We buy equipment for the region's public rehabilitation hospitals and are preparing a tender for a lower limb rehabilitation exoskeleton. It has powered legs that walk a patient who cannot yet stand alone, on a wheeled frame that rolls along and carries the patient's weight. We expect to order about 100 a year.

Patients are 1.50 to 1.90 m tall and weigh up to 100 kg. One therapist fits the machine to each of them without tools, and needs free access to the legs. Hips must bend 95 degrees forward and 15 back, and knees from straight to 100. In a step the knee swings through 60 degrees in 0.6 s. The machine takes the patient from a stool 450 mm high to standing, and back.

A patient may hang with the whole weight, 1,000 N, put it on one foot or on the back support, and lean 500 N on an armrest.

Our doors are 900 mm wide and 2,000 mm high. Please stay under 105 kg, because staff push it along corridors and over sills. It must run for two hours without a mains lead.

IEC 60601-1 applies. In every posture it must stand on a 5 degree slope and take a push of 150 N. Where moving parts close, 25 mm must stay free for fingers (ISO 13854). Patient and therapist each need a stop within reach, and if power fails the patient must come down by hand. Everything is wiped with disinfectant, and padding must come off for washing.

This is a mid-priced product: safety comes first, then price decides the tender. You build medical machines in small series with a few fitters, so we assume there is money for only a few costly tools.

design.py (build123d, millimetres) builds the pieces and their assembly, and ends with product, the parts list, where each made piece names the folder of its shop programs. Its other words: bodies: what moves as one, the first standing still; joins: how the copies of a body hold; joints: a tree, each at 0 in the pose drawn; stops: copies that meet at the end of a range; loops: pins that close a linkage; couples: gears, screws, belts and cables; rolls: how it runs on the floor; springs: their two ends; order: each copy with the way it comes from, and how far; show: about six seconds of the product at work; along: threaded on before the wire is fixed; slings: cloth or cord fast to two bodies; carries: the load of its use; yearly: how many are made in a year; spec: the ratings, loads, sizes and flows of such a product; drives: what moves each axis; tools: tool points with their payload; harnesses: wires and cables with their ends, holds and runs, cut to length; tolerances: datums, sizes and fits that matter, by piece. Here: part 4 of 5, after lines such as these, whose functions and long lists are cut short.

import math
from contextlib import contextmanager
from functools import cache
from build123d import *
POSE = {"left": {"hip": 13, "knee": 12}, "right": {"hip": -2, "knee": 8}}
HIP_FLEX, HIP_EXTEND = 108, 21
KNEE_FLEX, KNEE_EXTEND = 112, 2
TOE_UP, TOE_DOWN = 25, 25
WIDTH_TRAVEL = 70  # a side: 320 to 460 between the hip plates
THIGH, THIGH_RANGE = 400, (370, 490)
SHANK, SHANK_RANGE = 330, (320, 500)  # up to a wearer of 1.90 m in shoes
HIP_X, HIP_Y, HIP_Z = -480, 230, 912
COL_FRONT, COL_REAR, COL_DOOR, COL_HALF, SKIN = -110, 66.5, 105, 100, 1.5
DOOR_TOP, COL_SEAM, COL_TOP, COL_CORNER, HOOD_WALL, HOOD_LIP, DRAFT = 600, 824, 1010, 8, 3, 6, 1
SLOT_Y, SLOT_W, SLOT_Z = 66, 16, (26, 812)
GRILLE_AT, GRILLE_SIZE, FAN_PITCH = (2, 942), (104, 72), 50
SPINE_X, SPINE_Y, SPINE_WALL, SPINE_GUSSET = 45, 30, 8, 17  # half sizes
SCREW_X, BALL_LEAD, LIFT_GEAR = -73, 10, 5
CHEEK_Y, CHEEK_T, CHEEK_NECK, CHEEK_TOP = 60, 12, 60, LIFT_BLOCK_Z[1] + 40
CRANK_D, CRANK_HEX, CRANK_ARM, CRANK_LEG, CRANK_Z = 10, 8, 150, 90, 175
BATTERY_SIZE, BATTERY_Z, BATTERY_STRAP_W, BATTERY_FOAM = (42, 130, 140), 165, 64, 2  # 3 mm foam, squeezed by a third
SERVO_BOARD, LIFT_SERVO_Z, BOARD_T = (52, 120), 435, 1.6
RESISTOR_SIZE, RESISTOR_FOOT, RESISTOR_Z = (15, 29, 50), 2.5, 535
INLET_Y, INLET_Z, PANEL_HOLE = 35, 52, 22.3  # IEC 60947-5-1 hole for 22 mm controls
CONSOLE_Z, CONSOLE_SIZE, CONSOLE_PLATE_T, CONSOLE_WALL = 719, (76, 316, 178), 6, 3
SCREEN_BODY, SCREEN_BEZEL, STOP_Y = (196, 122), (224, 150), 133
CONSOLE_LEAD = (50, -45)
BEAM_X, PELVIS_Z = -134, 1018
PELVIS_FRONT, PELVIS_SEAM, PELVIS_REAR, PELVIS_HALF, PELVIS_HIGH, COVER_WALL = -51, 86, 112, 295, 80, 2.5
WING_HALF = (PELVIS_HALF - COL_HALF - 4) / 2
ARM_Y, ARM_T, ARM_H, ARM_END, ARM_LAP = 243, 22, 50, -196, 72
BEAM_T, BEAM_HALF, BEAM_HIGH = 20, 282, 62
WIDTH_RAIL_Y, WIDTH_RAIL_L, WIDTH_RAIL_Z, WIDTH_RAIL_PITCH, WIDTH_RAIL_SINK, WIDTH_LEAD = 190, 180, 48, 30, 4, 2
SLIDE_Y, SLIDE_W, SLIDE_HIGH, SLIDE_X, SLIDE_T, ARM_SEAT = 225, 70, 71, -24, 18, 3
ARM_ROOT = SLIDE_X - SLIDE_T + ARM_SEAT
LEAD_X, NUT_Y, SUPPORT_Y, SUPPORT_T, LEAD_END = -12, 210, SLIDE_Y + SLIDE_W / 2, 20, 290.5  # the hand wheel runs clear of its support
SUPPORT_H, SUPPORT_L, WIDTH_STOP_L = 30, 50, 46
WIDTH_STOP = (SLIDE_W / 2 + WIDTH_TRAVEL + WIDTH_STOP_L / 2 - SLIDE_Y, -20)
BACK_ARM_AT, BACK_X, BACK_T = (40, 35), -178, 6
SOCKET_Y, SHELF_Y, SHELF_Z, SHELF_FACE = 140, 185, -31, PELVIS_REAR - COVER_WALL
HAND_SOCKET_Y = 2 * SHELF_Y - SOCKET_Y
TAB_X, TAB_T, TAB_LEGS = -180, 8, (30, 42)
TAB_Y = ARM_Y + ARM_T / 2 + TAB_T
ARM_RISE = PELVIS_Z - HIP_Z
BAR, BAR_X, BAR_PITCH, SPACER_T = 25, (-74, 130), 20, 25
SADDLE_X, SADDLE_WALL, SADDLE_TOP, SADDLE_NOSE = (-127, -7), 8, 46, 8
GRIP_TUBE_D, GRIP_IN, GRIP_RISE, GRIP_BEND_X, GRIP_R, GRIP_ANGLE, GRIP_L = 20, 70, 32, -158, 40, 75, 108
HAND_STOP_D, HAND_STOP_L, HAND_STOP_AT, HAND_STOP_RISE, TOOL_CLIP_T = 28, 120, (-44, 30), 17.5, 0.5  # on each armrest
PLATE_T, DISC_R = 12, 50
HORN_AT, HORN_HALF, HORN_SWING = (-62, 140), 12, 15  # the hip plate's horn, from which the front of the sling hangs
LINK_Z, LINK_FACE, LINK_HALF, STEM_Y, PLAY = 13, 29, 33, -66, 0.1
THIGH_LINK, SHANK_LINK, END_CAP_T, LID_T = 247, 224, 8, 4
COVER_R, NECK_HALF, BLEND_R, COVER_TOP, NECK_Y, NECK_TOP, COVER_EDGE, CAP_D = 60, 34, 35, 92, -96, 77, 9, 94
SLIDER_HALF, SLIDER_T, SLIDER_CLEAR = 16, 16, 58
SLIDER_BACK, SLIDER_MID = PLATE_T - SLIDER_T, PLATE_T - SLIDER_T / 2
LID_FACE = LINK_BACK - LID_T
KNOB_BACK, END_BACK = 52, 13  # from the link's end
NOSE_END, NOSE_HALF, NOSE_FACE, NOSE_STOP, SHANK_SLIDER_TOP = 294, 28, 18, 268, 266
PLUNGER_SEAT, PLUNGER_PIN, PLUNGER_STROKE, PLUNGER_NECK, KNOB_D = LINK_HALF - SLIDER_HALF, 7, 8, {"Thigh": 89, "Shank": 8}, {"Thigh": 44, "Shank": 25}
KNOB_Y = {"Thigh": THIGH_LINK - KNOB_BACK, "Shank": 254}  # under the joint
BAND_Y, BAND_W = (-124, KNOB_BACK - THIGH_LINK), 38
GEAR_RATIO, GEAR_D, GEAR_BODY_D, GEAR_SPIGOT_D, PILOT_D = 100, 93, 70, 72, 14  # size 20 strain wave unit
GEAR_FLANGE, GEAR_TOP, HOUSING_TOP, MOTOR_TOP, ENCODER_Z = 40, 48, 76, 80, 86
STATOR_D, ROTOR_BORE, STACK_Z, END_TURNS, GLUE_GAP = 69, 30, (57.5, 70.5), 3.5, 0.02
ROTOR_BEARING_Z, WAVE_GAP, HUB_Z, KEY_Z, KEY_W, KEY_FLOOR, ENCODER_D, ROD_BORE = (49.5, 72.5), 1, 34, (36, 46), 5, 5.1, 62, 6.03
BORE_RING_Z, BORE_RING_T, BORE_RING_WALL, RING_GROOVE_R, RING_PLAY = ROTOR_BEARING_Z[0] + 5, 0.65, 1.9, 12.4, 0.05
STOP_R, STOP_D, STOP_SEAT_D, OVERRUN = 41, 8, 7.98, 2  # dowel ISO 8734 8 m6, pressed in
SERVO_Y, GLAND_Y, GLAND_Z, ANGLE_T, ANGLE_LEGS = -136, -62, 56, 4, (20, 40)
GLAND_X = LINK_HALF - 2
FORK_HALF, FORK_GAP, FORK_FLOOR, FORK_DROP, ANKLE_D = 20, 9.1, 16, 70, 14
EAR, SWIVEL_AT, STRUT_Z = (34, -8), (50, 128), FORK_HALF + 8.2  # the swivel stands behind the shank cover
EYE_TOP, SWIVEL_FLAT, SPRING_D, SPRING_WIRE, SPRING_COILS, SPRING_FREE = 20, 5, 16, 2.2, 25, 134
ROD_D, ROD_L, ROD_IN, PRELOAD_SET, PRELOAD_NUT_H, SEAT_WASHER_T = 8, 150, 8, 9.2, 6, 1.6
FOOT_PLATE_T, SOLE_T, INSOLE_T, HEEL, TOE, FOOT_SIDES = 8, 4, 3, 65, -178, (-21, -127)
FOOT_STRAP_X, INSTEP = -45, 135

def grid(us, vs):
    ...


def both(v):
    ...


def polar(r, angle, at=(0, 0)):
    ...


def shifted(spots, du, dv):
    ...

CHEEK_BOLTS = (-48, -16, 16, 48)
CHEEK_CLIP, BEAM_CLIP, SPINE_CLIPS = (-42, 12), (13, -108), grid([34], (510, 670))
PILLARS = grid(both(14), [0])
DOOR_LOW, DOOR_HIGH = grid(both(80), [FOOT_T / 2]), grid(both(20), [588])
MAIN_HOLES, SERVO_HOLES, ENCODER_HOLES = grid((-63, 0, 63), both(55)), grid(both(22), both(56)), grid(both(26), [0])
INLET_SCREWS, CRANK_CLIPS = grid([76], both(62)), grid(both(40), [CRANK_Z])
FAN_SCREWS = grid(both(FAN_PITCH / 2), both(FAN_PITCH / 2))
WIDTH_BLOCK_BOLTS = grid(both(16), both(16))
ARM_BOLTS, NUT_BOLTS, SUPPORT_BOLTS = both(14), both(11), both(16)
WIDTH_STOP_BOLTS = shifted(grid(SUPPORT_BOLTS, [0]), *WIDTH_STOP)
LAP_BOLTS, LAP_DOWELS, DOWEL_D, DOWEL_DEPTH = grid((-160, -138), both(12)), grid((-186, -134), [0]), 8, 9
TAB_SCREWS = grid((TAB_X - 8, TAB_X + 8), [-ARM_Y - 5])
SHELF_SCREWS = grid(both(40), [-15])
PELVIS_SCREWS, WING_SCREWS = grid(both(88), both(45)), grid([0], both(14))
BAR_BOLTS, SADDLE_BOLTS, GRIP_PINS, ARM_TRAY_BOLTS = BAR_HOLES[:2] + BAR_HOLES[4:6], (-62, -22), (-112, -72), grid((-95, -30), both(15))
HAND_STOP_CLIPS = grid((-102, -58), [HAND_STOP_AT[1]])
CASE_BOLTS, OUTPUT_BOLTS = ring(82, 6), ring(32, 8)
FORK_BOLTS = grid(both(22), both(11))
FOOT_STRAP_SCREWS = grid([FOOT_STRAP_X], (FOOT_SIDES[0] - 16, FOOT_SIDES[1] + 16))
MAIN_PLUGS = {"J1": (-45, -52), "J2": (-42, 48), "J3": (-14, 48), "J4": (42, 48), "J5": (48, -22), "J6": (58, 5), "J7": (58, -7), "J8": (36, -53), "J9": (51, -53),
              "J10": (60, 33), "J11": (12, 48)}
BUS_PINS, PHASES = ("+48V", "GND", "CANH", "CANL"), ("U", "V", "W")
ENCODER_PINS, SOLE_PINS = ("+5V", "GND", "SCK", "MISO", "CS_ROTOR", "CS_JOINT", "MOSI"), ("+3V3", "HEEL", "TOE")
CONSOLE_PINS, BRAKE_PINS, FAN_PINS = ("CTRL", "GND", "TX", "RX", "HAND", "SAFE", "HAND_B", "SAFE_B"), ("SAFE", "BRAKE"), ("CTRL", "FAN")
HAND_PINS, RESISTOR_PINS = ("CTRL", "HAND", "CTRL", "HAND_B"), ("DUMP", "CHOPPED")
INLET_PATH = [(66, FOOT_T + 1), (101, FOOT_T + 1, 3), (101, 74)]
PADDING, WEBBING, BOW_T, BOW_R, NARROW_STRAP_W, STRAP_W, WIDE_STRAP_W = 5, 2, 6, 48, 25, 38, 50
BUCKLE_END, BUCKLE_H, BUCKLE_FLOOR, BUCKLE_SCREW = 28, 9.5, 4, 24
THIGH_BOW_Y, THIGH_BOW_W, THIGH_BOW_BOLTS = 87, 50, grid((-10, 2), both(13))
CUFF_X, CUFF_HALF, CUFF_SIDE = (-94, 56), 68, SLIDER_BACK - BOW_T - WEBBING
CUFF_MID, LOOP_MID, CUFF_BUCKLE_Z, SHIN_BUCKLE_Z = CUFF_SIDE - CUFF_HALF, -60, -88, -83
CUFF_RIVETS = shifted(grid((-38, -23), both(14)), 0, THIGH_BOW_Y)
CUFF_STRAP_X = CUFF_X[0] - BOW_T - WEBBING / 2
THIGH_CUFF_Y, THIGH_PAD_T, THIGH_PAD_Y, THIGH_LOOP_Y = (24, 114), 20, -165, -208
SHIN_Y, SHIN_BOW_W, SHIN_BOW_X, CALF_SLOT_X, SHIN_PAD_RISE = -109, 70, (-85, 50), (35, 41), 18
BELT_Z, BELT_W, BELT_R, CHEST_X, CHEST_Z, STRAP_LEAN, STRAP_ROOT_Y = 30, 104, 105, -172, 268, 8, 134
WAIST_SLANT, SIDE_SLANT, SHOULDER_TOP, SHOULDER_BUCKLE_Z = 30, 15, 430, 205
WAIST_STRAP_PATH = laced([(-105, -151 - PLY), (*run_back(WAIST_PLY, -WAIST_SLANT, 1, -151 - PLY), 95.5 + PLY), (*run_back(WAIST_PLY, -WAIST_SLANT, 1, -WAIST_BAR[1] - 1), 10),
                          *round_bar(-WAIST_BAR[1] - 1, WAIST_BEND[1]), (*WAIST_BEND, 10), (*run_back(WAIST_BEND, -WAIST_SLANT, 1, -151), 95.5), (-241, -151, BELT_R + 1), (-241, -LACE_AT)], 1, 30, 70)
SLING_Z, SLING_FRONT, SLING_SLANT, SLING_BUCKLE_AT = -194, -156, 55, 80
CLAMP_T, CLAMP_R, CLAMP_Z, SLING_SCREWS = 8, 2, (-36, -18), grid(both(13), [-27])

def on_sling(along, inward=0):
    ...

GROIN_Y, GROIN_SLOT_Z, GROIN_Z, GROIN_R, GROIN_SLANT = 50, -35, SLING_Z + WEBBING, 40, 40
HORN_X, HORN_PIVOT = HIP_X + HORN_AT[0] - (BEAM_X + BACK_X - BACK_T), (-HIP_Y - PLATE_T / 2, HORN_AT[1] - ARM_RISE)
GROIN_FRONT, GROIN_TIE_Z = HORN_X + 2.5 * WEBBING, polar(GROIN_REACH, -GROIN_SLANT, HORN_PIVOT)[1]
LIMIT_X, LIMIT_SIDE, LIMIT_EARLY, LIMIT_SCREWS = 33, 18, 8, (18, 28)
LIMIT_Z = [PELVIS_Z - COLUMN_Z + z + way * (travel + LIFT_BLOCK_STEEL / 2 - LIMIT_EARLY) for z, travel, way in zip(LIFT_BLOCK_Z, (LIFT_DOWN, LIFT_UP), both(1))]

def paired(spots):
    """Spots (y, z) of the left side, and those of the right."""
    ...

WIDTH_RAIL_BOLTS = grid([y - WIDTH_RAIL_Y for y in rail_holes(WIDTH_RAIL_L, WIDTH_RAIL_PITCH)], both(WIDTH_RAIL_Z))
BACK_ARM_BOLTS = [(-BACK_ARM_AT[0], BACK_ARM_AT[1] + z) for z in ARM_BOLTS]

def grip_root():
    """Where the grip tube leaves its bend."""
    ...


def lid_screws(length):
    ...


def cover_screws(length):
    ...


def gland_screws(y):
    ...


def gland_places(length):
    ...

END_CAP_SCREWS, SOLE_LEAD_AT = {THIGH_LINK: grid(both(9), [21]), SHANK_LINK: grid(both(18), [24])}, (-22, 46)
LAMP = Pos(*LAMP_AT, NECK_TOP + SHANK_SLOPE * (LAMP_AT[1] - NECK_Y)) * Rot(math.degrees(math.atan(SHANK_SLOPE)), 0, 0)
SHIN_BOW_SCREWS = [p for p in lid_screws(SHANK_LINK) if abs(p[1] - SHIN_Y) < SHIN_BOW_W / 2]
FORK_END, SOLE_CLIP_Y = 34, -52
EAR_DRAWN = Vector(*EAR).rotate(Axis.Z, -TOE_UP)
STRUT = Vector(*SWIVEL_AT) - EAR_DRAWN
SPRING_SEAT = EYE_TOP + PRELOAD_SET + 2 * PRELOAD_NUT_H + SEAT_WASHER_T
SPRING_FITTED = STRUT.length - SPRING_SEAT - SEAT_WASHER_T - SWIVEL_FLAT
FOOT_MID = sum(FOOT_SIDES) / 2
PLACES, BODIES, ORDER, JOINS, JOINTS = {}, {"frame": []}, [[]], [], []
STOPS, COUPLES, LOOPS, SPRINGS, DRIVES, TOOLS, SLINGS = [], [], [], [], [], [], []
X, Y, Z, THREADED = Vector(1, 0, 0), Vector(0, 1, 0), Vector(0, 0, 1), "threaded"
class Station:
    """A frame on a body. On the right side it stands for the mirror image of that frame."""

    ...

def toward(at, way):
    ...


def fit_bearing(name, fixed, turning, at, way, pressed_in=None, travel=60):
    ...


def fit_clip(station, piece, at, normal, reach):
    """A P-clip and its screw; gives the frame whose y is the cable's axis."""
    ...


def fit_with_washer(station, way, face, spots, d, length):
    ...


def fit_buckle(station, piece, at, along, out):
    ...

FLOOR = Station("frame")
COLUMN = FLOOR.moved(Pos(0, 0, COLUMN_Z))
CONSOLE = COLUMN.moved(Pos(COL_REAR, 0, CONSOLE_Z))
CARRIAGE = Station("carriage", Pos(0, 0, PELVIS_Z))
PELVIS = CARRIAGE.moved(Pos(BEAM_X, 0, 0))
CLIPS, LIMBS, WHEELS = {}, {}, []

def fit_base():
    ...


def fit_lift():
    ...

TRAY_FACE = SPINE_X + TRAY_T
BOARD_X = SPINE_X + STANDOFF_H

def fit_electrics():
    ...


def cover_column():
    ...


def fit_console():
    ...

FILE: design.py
def fit_pelvis():
    p = PELVIS
    turning = p.moved(Pos(LEAD_X, 0, 0), "width screw")
    wings = [(s, s.moved(body=f"{s.side} hip arm")) for s in p.sides()]
    with p.group("pelvis beam", -X, 60):
        p.put("Pelvis beam")
        for s, wing in wings:
            s.put("Back arm", Pos(0, -BACK_ARM_AT[0], BACK_ARM_AT[1]), -X, flip="y")
            s.fix("Cap screw M8x30", X, BEAM_T - 8.5, BACK_ARM_BOLTS)
            s.put("Width stop", Pos(0, *WIDTH_STOP), -X, flip="y")
            s.fix("Cap screw M5x40", -X, -SUPPORT_H, WIDTH_STOP_BOLTS)
            rails = [Location(Plane((WIDTH_RAIL_SINK, 0, z), x_dir=Z, z_dir=-X)) for z in both(WIDTH_RAIL_Z)]
            s.step([s.place("Width rail", Pos(0, -WIDTH_RAIL_Y, 0) * at) for at in rails], -X, 40)
            s.fix("Cap screw M5x20", -X, WIDTH_RAIL_SINK - 7, WIDTH_RAIL_BOLTS)  # 1000 N on a foot pull the upper rail with 5.2 kN, which three screws share
            s.step([wing.place("Width block", Pos(0, -SLIDE_Y, 0) * at) for at in rails], -Y, 100)
            CLIPS[s.side, "beam"] = fit_clip(s, "Cable clip", (*BEAM_CLIP, BEAM_HIGH), Z, -X)
            shelf = s.moved(Pos(0, -SHELF_Y, 0))
            with shelf.group(f"{s.side} socket shelf", X, 40):
                sheet = shelf.put("Socket shelf", flip="y")
                shelf.fix("Clinch nut", -X, SHELF_FACE - 3, WING_SCREWS, 20, press=sheet)
                shelf.fix("Leg socket", X, SHELF_FACE, [(SHELF_Y - SOCKET_Y, 0)], 40)
                shelf.fix("Hand stop socket", X, SHELF_FACE, [(SHELF_Y - HAND_SOCKET_Y, 0)], 40)
                shelf.fix("Panel nut", -X, SHELF_FACE - 3, grid(both(SHELF_Y - SOCKET_Y), [0]), 40)
            shelf.fix("Button screw M4x10", X, BEAM_T + 3, SHELF_SCREWS)
        screw, *nuts = p.step([turning.place("Lead screw")] + [wing.place("Lead nut", Pos(LEAD_X, -NUT_Y, 0), "y") for _, wing in wings], -X, 200)
        for k, (s, wing) in enumerate(wings):
            support = s.put("Screw support", Pos(0, -SUPPORT_Y - SUPPORT_T / 2, 0), -Y, flip="y")
            s.fix("Cap screw M5x40", -X, -SUPPORT_H, grid([-SUPPORT_Y - SUPPORT_T / 2], SUPPORT_BOLTS))
            with wing.group(f"{s.side} hip arm", -X, 60):
                slide = wing.put("Width slide", Pos(SLIDE_X, -SLIDE_Y, 0), flip="z")
                wing.put(f"{s.side.title()} hip arm", Pos(0, -ARM_Y, 0), -X, flip="y")
                wing.fix("Cap screw M8x25", X, SLIDE_X - 8.5, grid([-ARM_Y], ARM_BOLTS))
            wing.fix("Cap screw M5x16", -X, ARM_ROOT + 4.5, [q for z in both(WIDTH_RAIL_Z) for q in shifted(WIDTH_BLOCK_BOLTS, -SLIDE_Y, z)])
            wing.fix("Cap screw M4x16", -X, ARM_ROOT + 4.5, grid([-NUT_Y], NUT_BOLTS))
            name = f"{s.side} width"
            wing.moved(Pos(0, -SLIDE_Y, 0)).joint(name, "slide", p, Y, range=[0, WIDTH_TRAVEL])
            COUPLES.append({"follows": name, "drive": "width wheel", "ratio": WIDTH_LEAD / 360, "between": [nuts[k], screw], "unit": True})
            STOPS.extend([{"joint": name, "at": 0, "between": [slide, support]}, {"joint": name, "at": WIDTH_TRAVEL, "between": [slide, f"Width stop-{k + 1}"]}])
    turning.joint("width wheel", "hinge", p, Y, range=[0, 360 * WIDTH_TRAVEL / WIDTH_LEAD])  # a lead angle of 3.3 degrees locks itself
    p.fix("Cap screw M6x30", -X, 0, paired(grid([SLOT_Y], CHEEK_BOLTS)))


VENT = COLUMN.moved(Pos(GRILLE_AT[0], -COL_HALF, COL_SEAM) * Rot(-DRAFT, 0, 0) * Pos(0, 0, GRILLE_AT[1] - COL_SEAM))


def close_housings():
    with COLUMN.group("hood", Z, 220):
        COLUMN.put("Hood")
        VENT.put("Fan", Pos(0, HOOD_WALL + HOOD_LIP * math.radians(DRAFT), 0), Y, 40)
        VENT.put("Grille", way=-Y)
        VENT.fix("Button screw M4x16", -Y, -4.5, FAN_SCREWS)
    fit_with_washer(COLUMN, Z, COL_TOP, PILLARS, 6, 16)
    PELVIS.put("Pelvis cover", way=-X, travel=330)
    PELVIS.fix("Button screw M4x10", -X, -COVER_WALL, PELVIS_SCREWS, 80)
    for s in PELVIS.sides():
        s.put("Wing cap", Pos(0, WING_HALF - PELVIS_HALF, 0), X, 40, "z")
        s.fix("Button screw M4x8", X, PELVIS_REAR, shifted(WING_SCREWS, -SHELF_Y, 0))
    wheel = PELVIS.moved(Location(Plane((LEAD_X, LEAD_END, 0), x_dir=-X, z_dir=Y)), "width screw")
    wheel.put("Hand wheel")
    wheel.fix("Cap screw M4x16", Z, 8)
    with COLUMN.group("service door", X, 60):
        door = COLUMN.put("Service door")
        COLUMN.fix("Clinch nut", -X, COL_DOOR - SKIN, CRANK_CLIPS, 20, press=door)
        clips = COLUMN.fix("Crank clip", X, COL_DOOR, CRANK_CLIPS, 20)
        COLUMN.fix("Button screw M4x6", X, COL_DOOR + TOOL_CLIP_T, CRANK_CLIPS)
        COLUMN.put("Lowering crank", Pos(COL_DOOR + 9, 0, CRANK_Z), X, 30, snap=clips)
    COLUMN.fix("Button screw M4x10", X, COL_DOOR, DOOR_LOW)
    COLUMN.fix("Button screw M4x10", X, COL_REAR, DOOR_HIGH)


def fit_link(upper, link, joint, kind, length):
    """A link with its drive and servo board. upper carries the gear's output flange."""
    name = f"{link.side} {joint}"
    rotor = link.moved(body=f"{name} rotor")
    plate = link.put(f"{kind} link")
    link.put("Joint stop pin", Pos(0, -STOP_R, PLATE_T - 5), -Z, press=plate)
    _, flexspline = link.step([link.place("Gear case"), upper.place("Flexspline")], Z, 60)
    link.put("O-ring", Pos(0, 0, GEAR_FLANGE + 0.4))
    with link.group(f"{name} motor", Z, 60):
        housing = link.put("Motor housing")
        low = fit_bearing("Rotor bearing", link, rotor, Pos(0, 0, ROTOR_BEARING_Z[0]), Z, housing)
        link.put("Bore ring", Pos(0, 0, BORE_RING_Z))
        stator = link.put("Stator", glue=housing)
        with link.group(f"{name} rotor", Z, 70):
            shaft = rotor.put("Rotor shaft", flip="y", press=low)
            magnets = rotor.put("Rotor", Pos(0, 0, STACK_Z[0] - 0.5), -Z, glue=shaft)
        high = fit_bearing("Rotor bearing", link, rotor, Pos(0, 0, ROTOR_BEARING_Z[1]), Z)
        JOINS.append([high, shaft, "press"])
        link.put("Wave washer", Pos(0, 0, ROTOR_BEARING_Z[1] + 5))
        link.put("Motor lid")
        rotor.put("Ring magnet", Pos(0, 0, MOTOR_TOP + 0.7), glue=shaft)  # 0.4 under its sensor
        rotor.put("Generator spacer", Pos(0, 0, GEAR_TOP - 0.5), -Z)
        rotor.put("Key", way=X, travel=10, flip="y")
        generator = rotor.put("Wave generator", way=-Z, flip="y")
        rotor.put("Circlip", Pos(0, 0, HUB_Z - 1.05), -Z, flip="y")
    link.fix("Cap screw M5x65", Z, MOTOR_TOP, CASE_BOLTS)
    with link.group(f"{name} encoder rod", -Z, 100):
        plug = upper.put("Pilot plug", glue=flexspline)  # retaining compound, as on rod, stator and rotor
        rod = upper.put("Encoder rod", Pos(0, 0, MOTOR_TOP - 70), glue=plug)
        upper.put("Encoder magnet", Pos(0, 0, MOTOR_TOP), glue=rod)
    link.fix("Encoder spacer", Z, MOTOR_TOP, ENCODER_HOLES, 20)
    encoder = link.put("Encoder board", Pos(0, 0, ENCODER_Z + BOARD_T) * Rot(0, 180, 0))
    link.fix("Button screw M2.5x12", Z, ENCODER_Z + BOARD_T, ENCODER_HOLES)
    board = link.put("Servo board", Pos(0, SERVO_Y, LINK_FACE))
    link.fix("Button screw M3x6", Z, LINK_FACE + BOARD_T, shifted(SERVO_HOLES, 0, SERVO_Y))
    glands = []
    for y in gland_places(length):
        link.put("Gland bracket", Pos(GLAND_X, y, LINK_FACE), flip="y")
        link.fix("Button screw M3x10", Z, LINK_FACE + ANGLE_T, gland_screws(y))
        glands += link.fix("Gland", X, GLAND_X, [(y, GLAND_Z)], 50)
    link.put(f"{kind} lid", Pos(0, 0, LID_FACE), -Z)
    link.fix("Countersunk screw M4x12", -Z, LID_FACE, [p for p in lid_screws(length) if kind == "Thigh" or p not in SHIN_BOW_SCREWS])
    link.put(f"{kind} end cap", Pos(0, -length, 0), -Y if kind == "Thigh" else Z)
    link.fix("Cap screw M4x12", -Y, -length - 4, END_CAP_SCREWS[length])
    hand = 1 if link.side == "left" else -1
    flex, extend, way = (HIP_FLEX, HIP_EXTEND, -hand) if joint == "hip" else (KNEE_FLEX, KNEE_EXTEND, hand)
    drawn = POSE[link.side][joint]
    link.joint(name, "hinge", upper, Z * way, range=[-extend - drawn, flex - drawn])
    rotor.joint(f"{name} rotor", "hinge", link, Z * way)
    COUPLES.append({"follows": f"{name} rotor", "drive": name, "ratio": GEAR_RATIO, "between": [generator, flexspline], "unit": True})
    # 0.72 N m through 100:1 at 72%; the peak is the reducer's, and takes 9.5 A. At a stop the servo board shorts the windings, and a level leg sinks
    # at 22 degrees a second. No holding brake, so that a helper can then free the wearer, whom the harness holds
    DRIVES.append({"joint": name, "by": [stator, magnets], "rated": 51, "peak": 107, "speed": 120 if joint == "hip" else 150, "brake": False})
    LIMBS[link.side, joint] = {"at": link, "stator": stator, "encoder": encoder, "board": board, "glands": glands}


def fit_length_lock(link, slider, bar, kind, drawn, lengths):
    name = f"{link.side} {kind.lower()}"
    if kind == "Thigh":
        stop, = link.fix("Cap screw M4x8", -Z, PLATE_T + PLAY, [(0, END_BACK - THIGH_LINK)])
        seat = link.moved(toward((SLIDER_HALF, -KNOB_Y[kind], SLIDER_MID), X))
    else:
        stop, = link.fix("Cap screw M5x16", -X, -NOSE_HALF, [(-NOSE_STOP, SLIDER_MID)])
        seat = link.moved(Pos(0, -KNOB_Y[kind], PLATE_T))
    grip = seat.moved(body=f"{name} knob")
    body, knob = seat.step([seat.place(f"{kind} plunger"), grip.place(f"{kind} knob")], Z, 40)
    grip.joint(f"{name} knob", "slide", link, Z, range=[0, PLUNGER_STROKE])  # let go, its spring drops the pin into the next hole
    STOPS.extend({"joint": f"{name} knob", "at": end, "between": [knob, body]} for end in (0, PLUNGER_STROKE))
    travel = [v - drawn for v in lengths]
    slider.joint(f"{name} length", "slide", link, -Y, range=travel, after={f"{name} knob": PLUNGER_STROKE}, holds_by=[knob, bar])
    STOPS.extend({"joint": f"{name} length", "at": end, "between": [bar, stop]} for end in travel)

def fit_foot(ankle):
    side = ankle.side
    foot = ankle.moved(Rot(0, 0, -TOE_UP), f"{side} foot")
    lean = Rot(0, 0, math.degrees(math.atan2(-STRUT.X, STRUT.Y)))
    swivel = ankle.moved(Pos(*SWIVEL_AT) * lean, f"{side} spring swivel")
    rod = ankle.moved(Pos(EAR_DRAWN + Z * STRUT_Z) * lean, f"{side} spring rod")
    bar = ankle.put("Shank slider", flip="z")
    swivel.put("Swivel")
    swivel.put("Swivel clip", Pos(0, 0, -SLIDER_T / 2 - 0.87), -X, flip="y")
    with foot.group(f"{side} foot", -Y, 80):
        under = -FORK_DROP - FOOT_PLATE_T
        plate = foot.put("Foot plate", Pos(0, under + FOOT_PLATE_T / 2, 0), flip="y")
        fork = foot.put("Ankle fork", way=Y, flip="z")
        for way in (Z, -Z):
            foot.put("Ankle bush", toward(way * -FORK_GAP, way), [way * 13, Y * 40], press=fork)
        foot.fix("Button screw M6x25", -Y, under, FORK_BOLTS)
        foot.put("Sole", Pos(0, under - SOLE_T / 2, 0), -Y, flip="y", glue=plate)
        insole = foot.put("Insole", Pos(0, INSOLE_T / 2 - FORK_DROP, 0), Y, flip="y", glue=plate)
        top = foot.moved(Location(Plane((0, -FORK_DROP, FOOT_MID), x_dir=X, z_dir=Y)))
        buckle = fit_buckle(top, "Strap buckle", (FOOT_STRAP_X, 0, INSTEP + WEBBING / 2), Y, Z)
        straps = [top.put("Foot strap", Pos(FOOT_STRAP_X, 0, 0) * Rot(0, 0, turn), THREADED, tie=buckle) for turn in (0, 180)]
        fit_with_washer(foot, Y, WEBBING - FORK_DROP, FOOT_STRAP_SCREWS, 4, 8)
        top.put("Heel strap", Pos(0, 0, 36), X, flip="y", sew=straps)
    ankle.put("Ankle pin")
    ankle.put("Ankle pin clip", Pos(0, 0, -FORK_HALF - 1.32) * Rot(0, 0, -90), Y, 40, flip="y")
    ankle.fix("Set screw M5x10", -X, 0.015 - ANKLE_D / 2 - 10)
    with rod.group(f"{side} spring rod", -Y, 40):
        stud = rod.put("Spring rod", toward((0, EYE_TOP - ROD_IN, 0), Y))
        for k in range(2):  # locked against each other by hand
            rod.fix("Preload nut", -Y, SPRING_SEAT - SEAT_WASHER_T - k * PRELOAD_NUT_H, travel=40)
        rod.put("Spring eye", way=-Y, travel=20, press=stud)
        rod.fix("Washer M8", Y, SPRING_SEAT - SEAT_WASHER_T, travel=ROD_L)
        spring = rod.put("Toe spring", toward((0, SPRING_SEAT, 0), Y), Y, ROD_L)
        rod.moved(body=swivel.body).fix("Washer M8", Y, SPRING_SEAT + SPRING_FITTED, travel=ROD_L)
    foot.put("Shoulder screw", Pos(*EAR, FORK_HALF))
    CLIPS[side, "ankle"] = fit_clip(foot, "Lead clip", (-FORK_END, SOLE_CLIP_Y, 0), -X, Z)
    way = Z if side == "left" else -Z
    foot.joint(f"{side} ankle", "hinge", ankle, way, range=[0, TOE_UP + TOE_DOWN], holds_by="load")
    swivel.joint(f"{side} spring swivel", "hinge", ankle, way)
    rod.joint(f"{side} spring rod", "slide", swivel, Y)
    STOPS.extend({"joint": f"{side} ankle", "at": end, "between": [fork, bar]} for end in (0, TOE_UP + TOE_DOWN))
    LOOPS.append({"between": [rod.body, foot.body], "at": rod.point(0, 0, 0), "axis": rod.way(Z)})
    SPRINGS.append({"copy": spring, "from": [rod.body, rod.point(0, SPRING_SEAT, 0)], "to": [swivel.body, rod.point(0, SPRING_SEAT + SPRING_FITTED, 0)]})
    # The 16 kg leg of a 100 kg wearer, held level, has the moment of 7.5 kg at the foot. With the robot's own leg that is 94 N m at the hip, a peak
    # of some seconds; the highest step of the gait asks 35 N m
    TOOLS.append({"on": plate, "at": foot.point(-40, -FORK_DROP, FOOT_MID), "payload_kg": 7.5})
    LIMBS[side, "foot"] = {"at": foot, "insole": insole}
    return bar


def hip_frame(side):
    return Station(f"{side} hip arm", toward((HIP_X, -HIP_Y, HIP_Z), -Y), side)


def fit_leg(side):
    hip, wing = hip_frame(side), Station(f"{side} hip arm", PELVIS.frame, side)
    thigh = hip.moved(Rot(0, 0, -POSE[side]["hip"]), f"{side} thigh")
    knee = thigh.moved(Pos(0, -THIGH, 0), f"{side} thigh slider")
    shank = knee.moved(Rot(0, 0, POSE[side]["knee"]), f"{side} shank")
    ankle = shank.moved(Pos(0, -SHANK, SLIDER_MID), f"{side} shank slider")
    wing.fix("Lap dowel", Y, -HIP_Y - PLATE_T - 8, LAP_DOWELS, 30, press=f"{side.title()} hip arm-1")
    hip.put(f"{side.title()} hip plate", way=-Z, travel=40)
    wing.fix("Cap screw M6x16", -Y, 6 - ARM_Y - ARM_T / 2, LAP_BOLTS)
    wing.put("Sling tab", Pos(TAB_X, -TAB_Y, -ARM_H / 2), -Z, 40)
    wing.fix("Cap screw M6x20", -Z, -ARM_H / 2 - TAB_T, TAB_SCREWS)
    with hip.group(f"{side} leg", Z, 30):
        fit_link(hip, thigh, "hip", "Thigh", THIGH_LINK)
        bar = knee.put(f"{side.title()} thigh slider", way=-Y, travel=200)
        fit_length_lock(thigh, knee, bar, "Thigh", THIGH, THIGH_RANGE)
        with knee.group(f"{side} shank", Z, 40):
            fit_link(knee, shank, "knee", "Shank", SHANK_LINK)
        knee.fix("Cap screw M6x16", -Z, 6.2, OUTPUT_BOLTS)
        with ankle.group(f"{side} ankle", -Y, 250):
            bar = fit_foot(ankle)
        fit_length_lock(shank, ankle, bar, "Shank", SHANK, SHANK_RANGE)
    hip.fix("Cap screw M6x16", -Z, 6.2, OUTPUT_BOLTS)
    Station("carriage", PELVIS.frame, side).put("Leg plug", toward((SHELF_FACE + 6, -SOCKET_Y, 0), -X), X, 50, press=f"Leg socket-{list(POSE).index(side) + 1}")


def dress_leg(side):
    thigh, shank = LIMBS[side, "hip"]["at"], LIMBS[side, "knee"]["at"]
    knee = thigh.moved(Pos(0, -THIGH, 0), f"{side} thigh slider")
    for link, kind, length in ((thigh, "thigh", THIGH_LINK), (shank, "shank", SHANK_LINK)):
        with link.group(f"{side} {kind} cover", Z, 80):
            cover = link.put(f"{side.title()} {kind} cover")
            link.fix("Insert M3x4", -Z, LINK_FACE, cover_screws(length), press=cover)
            link.put("Joint cap", Pos(0, 0, COVER_TOP - 1), glue=cover)
            if kind == "shank":
                link.put("Status lens", LAMP, glue=cover)
        link.fix("Cap screw M3x16", -Z, LINK_FACE - 12, cover_screws(length), 50)
    hip_frame(side).put("Hip pad", Rot(0, 180, 0), -Z, 40, glue=f"{side.title()} hip plate-1")
    knee.put("Thigh bow", Pos(0, THIGH_BOW_Y, 0), -Z, 30, "y")
    turned_over = Pos(0, 0, 0 if side == "left" else 2 * CUFF_MID)
    knee.fix("Countersunk screw M5x20", -Z, SLIDER_BACK - BOW_T, shifted(THIGH_BOW_BOLTS, 0, THIGH_BOW_Y))
    band, front = knee.moved(Pos(0, THIGH_BOW_Y, 0)), CUFF_STRAP_X - WEBBING / 2
    buckle = fit_buckle(band, "Cuff buckle", (front, 0, CUFF_BUCKLE_Z), Z, -X)
    band.fix("Button screw M6x12", -X, front - BUCKLE_FLOOR, [(0, CUFF_BUCKLE_Z + BUCKLE_SCREW)])
    strap = band.put("Cuff strap", way=THREADED, flip="y", tie=buckle)
    cuff = knee.put("Thigh cuff", turned_over, THREADED, flip="z", sew=strap)
    knee.fix("Large washer M4", -Z, CUFF_SIDE - WEBBING, CUFF_RIVETS, 20)
    knee.fix("Rivet 4x11", Z, SLIDER_BACK, CUFF_RIVETS)
    knee.put("Cuff liner", turned_over, THREADED, flip="z", glue=cuff)
    pad = thigh.put("Thigh pad", Pos(0, THIGH_PAD_Y, LID_FACE) * Rot(0, 180, 0), -Z, 40)
    for y in BAND_Y:
        thigh.put("Pad band", Pos(0, y, LID_FACE), travel=100, flip="y", glue=pad)
    loop = thigh.moved(Pos(0, THIGH_LOOP_Y, LID_FACE - THIGH_PAD_T))
    loop.put("Loop band", way=-Z, travel=30, flip="y", sew=loop.put("Thigh loop", way=-Z, travel=30, flip="y", glue=pad))
    shin = shank.moved(Pos(0, SHIN_Y, LID_FACE))
    bow = shin.put("Shin bow", way=-Z, travel=30, flip="y")
    shank.fix("Countersunk screw M4x20", -Z, LID_FACE - BOW_T, SHIN_BOW_SCREWS)
    shin.put("Shin pad", Pos(0, SHIN_PAD_RISE, 0), X, 100, "y", glue=bow)
    front = SHIN_BOW_X[0] - BOW_T / 2 - WEBBING
    buckle = fit_buckle(shin, "Shin buckle", (front, 0, SHIN_BUCKLE_Z), Z, -X)
    shin.fix("Button screw M6x12", -X, front - BUCKLE_FLOOR, [(0, SHIN_BUCKLE_Z + BUCKLE_SCREW)])
    shin.put("Calf strap", way=THREADED, flip="y", tie=buckle)


def fit_armrest(side):
    bar = hip_frame(side).moved(Pos(0, ARM_RISE, PLATE_T + SPACER_T + BAR / 2))
    half = BAR / 2 + SADDLE_WALL
    bar.put("Armrest spacer", Pos(0, 0, -(BAR + SPACER_T) / 2), flip="z")
    with bar.group(f"{side} armrest", Z, 80):
        bar.put("Armrest bar", flip="z")
        saddle = bar.put("Pad saddle", way=Y, flip="z")
        bar.fix("Button screw M6x50", Z, half, grid(SADDLE_BOLTS, [0]))
        bar.fix("Lock nut M6", -Z, -half, grid(SADDLE_BOLTS, [0]), 30)
    bar.fix("Cap screw M6x60", Z, BAR / 2, grid(BAR_BOLTS, [0]))
    tube = bar.put("Grip tube", way=-X, travel=100, flip="z")
    pins = bar.fix("Spring pin", Z, -20, grid(GRIP_PINS, [GRIP_RISE]), 60, press=saddle)
    JOINS.extend([pin, tube, "press"] for pin in pins)
    bar.moved(Pos(*grip_root()) * Rot(0, 0, 90 - GRIP_ANGLE)).put("Grip", Rot(-90, 0, 0), Y, 140, press=tube)
    tray = bar.put("Arm tray", Pos(0, SADDLE_TOP, 0), Y, flip="z")
    bar.fix("Countersunk screw M4x12", Y, SADDLE_TOP + 4, ARM_TRAY_BOLTS)
    bar.put("Arm pad", Pos(0, SADDLE_TOP + 4, 0), Y, flip="z", glue=tray)
    LIMBS[side, "armrest"] = {"at": bar.moved(Pos(0, 0, half))}


def fit_hand_stop(side):
    """A stop button on a lead: under the wearer's wrist, or in the hand of the therapist at her legs."""
    saddle, pelvis = LIMBS[side, "armrest"]["at"], Station("carriage", PELVIS.frame, side)
    clips = saddle.fix("Hand stop clip", Z, 0, HAND_STOP_CLIPS, 20)
    saddle.fix("Button screw M4x6", Z, TOOL_CLIP_T, HAND_STOP_CLIPS)
    at = toward((*HAND_STOP_AT, HAND_STOP_RISE), -X)
    saddle.put("Hand stop", at, Z, 40, snap=clips)
    pelvis.put("Hand stop plug", toward((SHELF_FACE + 6, -HAND_SOCKET_Y, 0), -X), X, 50, press=f"Hand stop socket-{list(POSE).index(side) + 1}")
    LIMBS[side, "hand stop"] = {"at": saddle.moved(at)}


def fit_sling():
    seat, buckles = PELVIS.moved(Pos(TAB_X, 0, 0)), []
    along = Vector(0, *polar(1, -SLING_SLANT))
    for s in seat.sides():
        wing = s.moved(body=f"{s.side} hip arm")
        tab = wing.moved(Pos(0, -TAB_Y, -ARM_H / 2))
        buckles.append(fit_buckle(s, "Buckle", (0, *on_sling(SLING_BUCKLE_AT, -WEBBING / 2)), along, along.cross(X)))
        hanger = wing.put("Sling hanger", way=THREADED, tie=buckles[-1])
        tab.put("Sling clamp", Pos(0, TAB_T + WEBBING, 0), X, 60)
        tab.fix("Button screw M6x18", -Y, 0, SLING_SCREWS)
        SLINGS.append([hanger, wing.body, seat.body])
    seat.put("Seat sling", way=THREADED, tie=buckles)


def fit_harness():
    back = PELVIS.moved(Pos(BACK_X - BACK_T, 0, 0))
    plate = back.put("Back plate", way=-X, travel=40)
    back.fix("Countersunk screw M6x20", -X, 0, paired(BACK_ARM_BOLTS))
    back.put("Back pad", Location(Plane((0, 0, 222), x_dir=Z, z_dir=-X)), -X, glue=plate)
    waist = back.moved(Pos(0, 0, BELT_Z))
    belt = waist.put("Waist belt", way=-X, travel=40)
    buckle = fit_buckle(waist, "Buckle", (WAIST_STRAP_PATH[-4][0] - WEBBING / 2, 0, 0), Y, -X)
    for turn in (0, 180):
        waist.put("Waist strap", Rot(turn, 0, 0), THREADED, glue=belt, tie=[buckle, plate])
    straps, shoulders = [], []
    for s in back.moved(Pos(0, -GROIN_Y, 0)).sides():
        straps.append(s.put("Groin strap", way=THREADED, flip="y", sew="Seat sling-1", tie=plate))
        s.put("Groin pad", way=X + Z, travel=40, flip="y", glue=straps[-1])
    front = back.put("Groin tie", Pos(GROIN_FRONT - WEBBING / 2, 0, GROIN_TIE_Z), -X, 20, sew=straps)
    for s in back.sides():
        wing, up = s.moved(body=f"{s.side} hip arm"), Vector(0, *polar(1, 180 - GROIN_SLANT))
        eye = s.moved(Location(Plane((HORN_X, *HORN_PIVOT), x_dir=up, z_dir=-X)), f"{s.side} horn buckle")
        buckle = eye.put("Horn buckle", Pos(-BUCKLE_SCREW, 0, 0), travel=20, flip="y")
        wing.fix("Horn screw", -X, HORN_X, [HORN_PIVOT], 30)
        eye.joint(f"{s.side} horn buckle", "hinge", wing, Z, range=[-HORN_SWING, HORN_SWING], slack=True)
        hanger = eye.put("Groin hanger", Pos(-BUCKLE_SCREW, 0, 0), THREADED, flip="y", tie=buckle, sew=front)
        SLINGS.append([hanger, eye.body, back.body])
        lean = s.moved(Pos(0, -STRAP_ROOT_Y, 0) * Rot(-STRAP_LEAN, 0, 0))
        buckle = fit_buckle(lean, "Small buckle", (CHEST_X - WEBBING, 0, SHOULDER_BUCKLE_Z), Z, -X)
        shoulders.append(lean.put("Shoulder webbing", way=THREADED, flip="y", tie=[buckle, plate]))
        lean.put("Shoulder strap", way=THREADED, flip="y", glue=shoulders[-1])
        lean.put("Side strap", way=THREADED, flip="y", tie=[buckle, plate])
    buckle = fit_buckle(back, "Small buckle", (CHEST_X - 2 * WEBBING, 0, CHEST_Z), Y, -X)
    for turn, shoulder in zip((180, 0), shoulders):
        back.put("Chest strap", Pos(CHEST_X - WEBBING, 0, CHEST_Z) * Rot(turn, 0, 0), THREADED, sew=shoulder, tie=buckle)
    TOOLS.append({"on": "Back plate-1", "at": [HIP_X, 0, PELVIS_Z], "payload_kg": 100})


fit_base()
fit_lift()
fit_electrics()
fit_pelvis()
cover_column()
fit_console()
close_housings()
for fit in (fit_leg, dress_leg, fit_armrest, fit_hand_stop):
    for leg in POSE:
        fit(leg)
fit_sling()
fit_harness()


# ======== Wiring
# Rails    VBAT   46.8 V, 28 A   pack (54.6 V full), through its 30 A fuse and its protection board, which the main switch turns on, to main board J1
#          DRIVES 46.8 V, 27 A   VBAT through two stop relays in series; 10 A fuses to the left leg (J2), the lift (J3) and the right leg (J4), 9 A each
#          CTRL   24 V, 1.1 A    VBAT through a 2 A fuse and a converter: controller, screen, fan, limit sensors
#          SAFE, SAFE_B  24 V    CTRL through one contact each of all four stop buttons: a relay's coil each; SAFE feeds the lift brake, 0.4 A, SAFE_B the precharge
#          DUMP   57 V, 8.4 A    what the drives give back, from behind their fuses through a 5 A fuse and the chopper to the brake resistor: main board J11
#          +12V and +3V3, 0.5 A  a converter on each board: gate drivers and the encoders' +5V; controller, insoles
# Hip and knee motors, 4.5 A, 9.5 A peak: servo board J3 in the same cover, motor lead. Their encoders: J4, encoder lead
# Lift motor, 9 A: servo board J3 in the column, lift motor lead. Its encoder: J4, column loom
# Lift brake, 0.3 A: main board J6. Fan: J7. Upper limit: J9; all three by the column loom. Lower limit: J8, its own lead
# Screen and console stop buttons: main board J5, console loom. Hand stops, in series: J10, right trunk and their own leads. Insoles: knee servo board J5, insole lead

HARNESSES = []
MOTOR_AMPS, LIFT_AMPS, CONTROL_AMPS = 4.5, 9, 1
KNEE_AMPS, LEG_AMPS = MOTOR_AMPS, 2 * MOTOR_AMPS
PACK_AMPS = 2 * LEG_AMPS + LIFT_AMPS + CONTROL_AMPS
LEG_CABLE = {"kind": "2x1.0 + 2x0.34 twisted-pair robot cable", "d": 6.6}
JACKET_END, CLIP_SPAN = 19, SPINE_CLIPS[1][1] - SPINE_CLIPS[0][1]
COLOURS = ("red", "black", "yellow", "green", "blue", "white", "grey")


def harness(name, after, ends, runs, holds=(), wires=(), cables=()):
    HARNESSES.append({"name": name, "after": after, "ends": ends, "holds": dict(holds), "runs": runs, "wires": list(wires), "cables": list(cables)})


def plug(ref, board="Main board-1"):
    return {"board": board, "ref": ref, "keyed": "label"}


def threaded(ref, board):
    """A plug whose housing goes on after its wires have been threaded."""
    return plug(ref, board) | {"fitted_in_place": True}


def terminal(station, on, by, at, out, row, **more):
    return {"on": on, "by": by, "at": station.point(*at), "out": station.way(out), "row": station.way(row), **more}


def held(name, station, along=Y):
    return {"by": name, "at": station.point(0, 0, 0), "along": station.way(along)}


def led(station, *points):
    return [station.point(*p) for p in points]


def pin_to_pin(nets, a, b, size, amps):
    return [[net, f"{a}.{k}", f"{b}.{k}", f"{size} {colour}", amps] for k, (net, colour) in enumerate(zip(nets, COLOURS), 1)]


def bus(a, b, amps, plus=BUS_PINS[0], size="AWG16 silicone"):
    return pin_to_pin((plus, "GND"), a, b, size, amps) + pin_to_pin(BUS_PINS, a, b, "AWG22 silicone", 0.05)[2:]


def leg_cable(a, b, amps):
    sizes = [("1.0", amps)] * 2 + [("0.34", 0.05)] * 2
    return LEG_CABLE | {"from": a, "to": b, "cores": [[net, str(k), str(k), f"{colour} {mm2} mm2", load] for k, (net, colour, (mm2, load)) in enumerate(zip(BUS_PINS, COLOURS, sizes), 1)]}


def cable_entry(limb, k, y):
    """A gland's grip, and the end of the jacket just inside it."""
    link = limb["at"]
    return held(limb["glands"][k], link.moved(Pos(GLAND_X + 7, y, GLAND_Z)), X), {"by": "strip", "body": link.body, "at": link.point(GLAND_X + 7 - JACKET_END, y, GLAND_Z), "along": link.way(X)}


def wire_drive(side, joint):
    limb, hand = LIMBS[side, joint], 1 if side == "left" else -1
    link, name = limb["at"], f"{side.title()} {joint}"
    harness(f"{name} motor lead", limb["board"], {"motor": terminal(link, limb["stator"], "lead", (0, 2 - STATOR_D / 2, STACK_Z[1] + 2), -Y, X, pitch=2.5), "servo": threaded("J3", limb["board"])},
            [["motor", 75, *led(link, (0, -68, 71)), "servo"]], wires=pin_to_pin(PHASES, "motor", "servo", "AWG18 silicone", MOTOR_AMPS))
    harness(f"{name} encoder lead", limb["board"], {"encoder": plug("J1", limb["encoder"]), "servo": plug("J4", limb["board"])},
            [{"via": ["encoder", 165, *led(link, (5 * hand, -52, 83), (20 * hand, -92, 62), (19 * hand, -132, 56)), "servo"], "cover": "twisted"}],
            wires=pin_to_pin(ENCODER_PINS, "encoder", "servo", "AWG28 PTFE", 0.07))


HAND_SOCKETS = {s.side: s.moved(toward((SHELF_FACE, -HAND_SOCKET_Y, 0), -X)) for s in PELVIS.sides()}
HAND_NETS = {"left": ("CTRL", "LINK", "CTRL", "LINK_B"), "right": ("LINK", "HAND", "LINK_B", "HAND_B")}  # the two hand stops in series


def wire_hand_stop(side):
    n, pelvis = list(POSE).index(side) + 1, Station("carriage", PELVIS.frame, side)
    ends = {"plug": terminal(HAND_SOCKETS[side], f"Hand stop socket-{n}", "push-pull 5", (0, 0, -44), -Z, X, drawn=f"Hand stop plug-{n}"),
            "button": terminal(LIMBS[side, "hand stop"]["at"], f"Hand stop-{n}", "lead", (0, 0, 0), -Z, X)}
    cores = [[net, str(k), str(k), colour, 0.4] for k, (net, colour) in enumerate(zip(HAND_NETS[side], COLOURS), 1)]
    harness(f"{side.title()} hand stop lead", f"Hand stop plug-{n}", ends, [["plug", 900, *led(pelvis, (200, -250, -50), (120, -330, -150), (-60, -355, -170), (-260, -340, -50)), "button"]],
            cables=[{"kind": "4x0.34 robot cable", "d": 5, "from": "plug", "to": "button", "cores": cores}])


def wire_leg(side):
    hip, knee, sole = (LIMBS[side, part] for part in ("hip", "knee", "foot"))
    thigh, shank, foot, n, hand = hip["at"], knee["at"], sole["at"], list(POSE).index(side) + 1, 1 if side == "left" else -1
    column, pelvis = Station("frame", COLUMN.frame, side), Station("carriage", PELVIS.frame, side)
    socket, contact = pelvis.moved(toward((SHELF_FACE, -SOCKET_Y, 0), -X)), {"amps": 19, "mm2": 1.5}
    ends = {"main": plug("J2" if side == "left" else "J4"), "socket": terminal(socket, f"Leg socket-{n}", "solder", (0, 0, 16), Z, X, pitch=3.5)}
    runs = [{"via": ["main", 145, *led(column, (88, -60, 410), (66, -84, 435)), "tray"], "cover": "twisted"},
            {"via": ["tray", 450, *led(column, (52, -86, 288), (10, -86, 250), (-31, -84, 288)), "cheek"], "cover": "braid"},
            {"via": ["cheek", 106, *led(pelvis, (92, -79, 50), (62, -72, 66)), "slot", 66, *led(pelvis, (14, -68, 67), (4, -82, 67)), "beam"], "cover": "braid"},
            {"via": ["beam", 175, *led(pelvis, (8, -145, 68), (36, -165, 45), (55, -148, 6)), "socket"], "cover": "twisted"}]
    wires, tapes = bus("main", "socket", LEG_AMPS, f"+48V_{side.upper()}"), {}
    if side == "right":
        ends |= {"j10": plug("J10"), "hand": terminal(HAND_SOCKETS["right"], "Hand stop socket-2", "solder", (0, 0, 16), Z, X, pitch=3),
                 "left": terminal(HAND_SOCKETS["left"], "Hand stop socket-1", "solder", (0, 0, 16), Z, X, pitch=3)}
        runs += [{"via": ["j10", 125, *led(column, (84, -68, 394), (70, -84, 426)), "tray"], "cover": "twisted"},
                 {"via": ["beam", 205, *led(pelvis, (8, -160, 70), (36, -210, 50), (56, -228, 8)), "hand"], "cover": "twisted"},
                 {"via": ["beam", 308, *led(pelvis, (12, -126, 69), (26, -138, 64), (34, -134, 40), (38, -117, -4), (34, -113, -48), (20, -112, -69), (10, -92, -69)),
                          "under", 316, *led(pelvis, (10, 92, -69), (20, 112, -69), (34, 113, -48), (42, 118, -14), (60, 188, -8)), "left"], "cover": "twisted"}]
        tapes["under"] = {"by": "tape", "on": "Pelvis beam-1", "at": pelvis.point(10, 0, -BEAM_HIGH - 2), "along": pelvis.way(Y)}
        wires += [[net, f"j10.{k}", f"{'left' if k % 2 else 'hand'}.{k}", f"AWG24 PTFE {colour}", 0.4] for k, (net, colour) in enumerate(zip(HAND_PINS, COLOURS), 1)]
        wires += [["LINK", "left.2", "hand.1", "AWG24 PTFE blue", 0.4], ["LINK_B", "left.4", "hand.3", "AWG24 PTFE white", 0.4]]
    slot = {"by": "tape", "on": f"Cheek-{n}", "at": pelvis.point(34, -SLOT_Y, CHEEK_NECK + 3.5), "along": pelvis.way(X)}
    harness(f"{side.title()} trunk", "@pelvis beam", ends, runs, {place: held(*CLIPS[side, place]) for place in ("tray", "cheek", "beam")} | {"slot": slot} | tapes, wires)
    inlet = [(8, -78, 57), (8, -112, 64), (2, -132, 66)]
    gland, jacket = cable_entry(hip, 0, GLAND_Y)
    harness(f"{side.title()} leg lead", f"Leg plug-{n}",
            {"plug": terminal(socket, f"Leg socket-{n}", "push-pull 4", (0, 0, -44), -Z, X, drawn=f"Leg plug-{n}", **contact), "jacket": jacket, "hip": threaded("J1", hip["board"])},
            [["plug", 1010, *led(pelvis, (215, -142, -70), (150, -165, -300), (10, -205, -420), (-150, -262, -340), (-215, -282, -225)), "gland", JACKET_END, "jacket"], ["jacket", 105, *led(thigh, *inlet), "hip"]],
            {"gland": gland}, bus("jacket", "hip", LEG_AMPS), [leg_cable("plug", "jacket", LEG_AMPS)])
    (upper, start), (lower, stop) = cable_entry(hip, 1, END_BACK - THIGH_LINK), cable_entry(knee, 0, GLAND_Y)
    harness(f"{side.title()} knee lead", f"Leg plug-{n}", {"hip": threaded("J2", hip["board"]), "start": start, "stop": stop, "knee": threaded("J1", knee["board"])},
            [["hip", 80, *led(thigh, (-2, -200, 66), (0, -224, 59)), "start"],
             ["start", JACKET_END, "upper", 465, *led(thigh, (150, -262, 60), (222, -365, 62), (160, -435, 60)), "lower", JACKET_END, "stop"], ["stop", 105, *led(shank, *inlet), "knee"]],
            {"upper": upper, "lower": lower}, bus("hip", "start", KNEE_AMPS) + bus("stop", "knee", KNEE_AMPS), [leg_cable("start", "stop", KNEE_AMPS)])
    x, z = SOLE_LEAD_AT
    harness(f"{side.title()} insole lead", f"Leg plug-{n}",
            {"insole": terminal(foot, sole["insole"], "lead", (-15, INSOLE_T - FORK_DROP, FOOT_SIDES[0] - 7), Y, X, pitch=1), "knee": threaded("J5", knee["board"])},
            [{"via": ["insole", 85, *led(foot, (-18, -52, -25), (-34, -60, -23), (-42, -66, -6)), "clip"], "cover": "sleeve"},
             {"via": ["clip", 440, *led(shank, (x - 6, -SHANK_LINK - 50, z - 8), (x, -SHANK_LINK - 4, z), (-26, -190, 52), (-26, -120, 62), (-8, -90, 68), (-8, -150, 62), (-5 * hand - 5, -165, 57)), "knee"], "cover": "sleeve"}],
            {"clip": held(*CLIPS[side, "ankle"])}, pin_to_pin(SOLE_PINS, "insole", "knee", "AWG28 silicone", 0.01))


def wire_column():
    c, pack, middle = COLUMN, "Battery-1", TRAY_FACE + BATTERY_SIZE[0] / 2
    (low, high), panel, after = (BATTERY_Z + v for v in both(BATTERY_SIZE[2] / 2)), INLET_PATH[-1][0] + 1, "@front panel"
    harness("Switch lead", after, {"pack": terminal(c, pack, "lead", (middle - 10, -57, low), -Z, Y, pitch=2), "switch": terminal(c, "Main switch-1", "screw", (panel - 20, -INLET_Y, INLET_Z), -X, Y, pitch=8)},
            [["pack", 60, "switch"]], wires=pin_to_pin(("WAKE", "ON"), "pack", "switch", "AWG22 silicone", 0.01))
    harness("Supply lead", after, {"pack": terminal(c, pack, "lead", (BOARD_X + 7, MAIN_PLUGS["J1"][0], high), Z, Y, pitch=9.5), "main": plug("J1") | {"amps": 32, "mm2": 6}},
            [["pack", 42, "main"]], wires=[["GND", "pack.1", "main.1", "6 mm2 silicone black", PACK_AMPS], ["VBAT", "pack.2", "main.2", "6 mm2 silicone red", PACK_AMPS]])
    harness("Charge lead", after, {"pack": terminal(c, pack, "lead", (middle - 10, 57, low), -Z, Y, pitch=3), "socket": terminal(c, "Charge socket-1", "solder", (panel - 16, INLET_Y, INLET_Z), -X, Y, pitch=5)},
            [["pack", 65, "socket"]], wires=pin_to_pin(("CHARGE", "GND"), "pack", "socket", "AWG18 silicone", 5))
    harness("Lift bus", after, {"main": plug("J3"), "servo": plug("J1", "Servo board-1")}, [{"via": ["main", 95, *led(c, (94, -3, 404)), "servo"], "cover": "twisted"}],
            wires=bus("main", "servo", LIFT_AMPS, "+48V_LIFT>+48V"))
    resistor = terminal(c, "Brake resistor-1", "lead", (SPINE_X + RESISTOR_SIZE[0] / 2 + 1, 0, RESISTOR_Z - RESISTOR_SIZE[2] / 2), -Z, Y, pitch=4)
    harness("Resistor lead", after, {"resistor": resistor, "main": plug("J11")}, [{"via": ["resistor", 165, *led(c, (72, 8, 478), (94, 13, 440), (96, 13, 405)), "main"], "cover": "twisted"}],
            wires=pin_to_pin(RESISTOR_PINS, "resistor", "main", "AWG18 silicone", 4))
    tied = lambda y, z: {"tie": {"tie": "Hood pillar-2", "at": c.point(PILLARS[1][0], y, z), "along": c.way(Z)}}
    motor, back = "Lift motor-1", SCREW_X + 30
    clips = {side: {place: held(*CLIPS[side, place]) for place in ("low", "high")} for side in POSE}
    harness("Lift motor lead", after, {"motor": terminal(c, motor, "lead", (back, -18, 905), X, Y, pitch=3), "servo": plug("J3", "Servo board-1")},
            [{"via": ["motor", 85, "tie", 210, *led(c, (38, -48, 786)), "high", CLIP_SPAN, "low", 115, *led(c, (66, -44, 495), (90, -49, 460)), "servo"], "cover": "twisted"}],
            clips["left"] | tied(-11.2, 860), pin_to_pin(PHASES, "motor", "servo", "AWG16 silicone", LIFT_AMPS))
    ends = {"encoder": terminal(c, motor, "lead", (back, 15, 940), X, Y, pitch=1), "brake": terminal(c, motor, "lead", (back, 18, 880), X, Y, pitch=2),
            "fan": terminal(VENT, "Fan-1", "JST PH 2", (22, HOOD_WALL + 9, -30), -Z, X), "limit": terminal(c, "Limit switch-2", "lead", (LIMIT_X, SPINE_Y + LIMIT_SIDE, LIMIT_Z[1]), Y, X, pitch=1.2),
            "servo": plug("J4", "Servo board-1"), "j6": plug("J6"), "j7": plug("J7"), "j9": plug("J9")}
    forks = {name: {"at": c.point(*at), "along": c.way(Z)} for name, at in (("head", (36, 52, 810)), ("neck", (49, 46, 712)), ("boards", (78, 50, 470)))}
    harness("Column loom", after, ends,
            [["encoder", 85, "tie", 105, "head"], ["brake", 135, *led(c, (5, 40, 870)), "head"], ["fan", 230, *led(c, (40, -60, 870), (48, 0, 895), (42, 45, 860)), "head"],
             {"via": ["head", 100, "neck", 49, "high", CLIP_SPAN, "low", 60, "boards"], "cover": "braid"}, ["limit", 55, "neck"], ["boards", 85, *led(c, (82, 30, 425)), "servo"],
             ["boards", 160, *led(c, (96, 56, 400), (85, 58, 350)), "j6"], ["boards", 180, *led(c, (98, 62, 400), (88, 64, 340)), "j7"], ["boards", 210, *led(c, (98, 44, 400), (92, 34, 315)), "j9"]],
            clips["right"] | forks | tied(9.3, 895),
            pin_to_pin(ENCODER_PINS[:5], "encoder", "servo", "AWG28 PTFE", 0.03) + pin_to_pin(BRAKE_PINS, "brake", "j6", "AWG22 silicone", 0.3)
            + pin_to_pin(FAN_PINS, "fan", "j7", "AWG24 silicone", 0.1) + pin_to_pin(("CTRL", "GND", "HIGH"), "limit", "j9", "AWG24 silicone", 0.01))
    harness("Lower limit lead", after, {"limit": terminal(c, "Limit switch-1", "lead", (LIMIT_X, SPINE_Y + LIMIT_SIDE, LIMIT_Z[0]), Y, X, pitch=1.2), "main": plug("J8")},
            [{"via": ["limit", 168, *led(c, (42, 68, 54), (58, 72, 50), (76, 70, 90)), "side", 160, *led(c, (80, 64, 250), (84, 38, 278)), "main"], "cover": "twisted"}],
            {"side": {"by": "tape", "on": pack, "at": c.point(middle + 10, BATTERY_SIZE[1] / 2 + 2, BATTERY_Z), "along": c.way(Z)}},
            pin_to_pin(("CTRL", "GND", "LOW"), "limit", "main", "AWG24 silicone", 0.01))
    s, inner = CONSOLE, CONSOLE_SIZE[0] - 28
    stops = {f"stop{k}": terminal(s, f"Stop button-{k}", "screw", (inner, y, 0), -X, Z, pitch=4.5) for k, y in enumerate(both(STOP_Y), 1)}
    harness("Console loom", "@console plate", {"main": plug("J5"), "screen": terminal(s, "Screen-1", "JST XH 4", (inner, 30, 35), -X, Y), **stops},
            [{"via": ["main", 230, *led(c, (88, 48, 325), (97, 30, 380), (84, 66, 440)), "tray", 140, "mount", 110, *led(c, (55, 46, 660), (COL_REAR, 50, 674)), "fork"], "cover": "ties"},
             ["fork", 110, *led(s, (14, 62, 20)), "screen"], ["fork", 260, *led(s, (18, 10, 10), (18, -70, -20)), "stop1"], ["fork", 170, *led(s, (18, 75, 30), (18, 110, 25)), "stop2"]],
            {"tray": {"by": "tape", "on": "Tray-1", "at": c.point(TRAY_FACE + 2.5, 68, 482), "along": c.way(Z)},
             "mount": {"by": "tape", "on": "Console mount-1", "at": c.point(57, SPINE_Y + 2.5, 610), "along": c.way(Z)}, "fork": {"at": s.point(22, CONSOLE_LEAD[0], -22), "along": s.way(Z)}},
            pin_to_pin(CONSOLE_PINS[:4], "main", "screen", "AWG22 silicone", 0.5)
            + [[net, a, b, "AWG22 silicone orange", 0.4] for net, a, b in (("HAND", "main.5", "stop1.1"), ("STOP", "stop1.2", "stop2.1"), ("SAFE", "stop2.2", "main.6"))]
            + [[net, a, b, "AWG22 silicone violet", 0.05] for net, a, b in (("HAND_B", "main.7", "stop1.3"), ("STOP_B", "stop1.4", "stop2.3"), ("SAFE_B", "stop2.4", "main.8"))])


wire_column()
for leg in POSE:
    wire_hand_stop(leg)
    wire_drive(leg, "hip")
    wire_drive(leg, "knee")
    wire_leg(leg)


# ======== Pieces

WHITE, BLACK, SILVER, CLOTH = "#f2f2ef paint", "#1b1c20 anodised aluminium", "anodised aluminium", "#17181c fabric"
AL, AL_HARD, AL_SHEET, AL_BAR, STEEL = "aluminium 6061-T6", "aluminium 7075-T6", "aluminium 5052-H32", "aluminium 6063-T6", "mild steel S235"
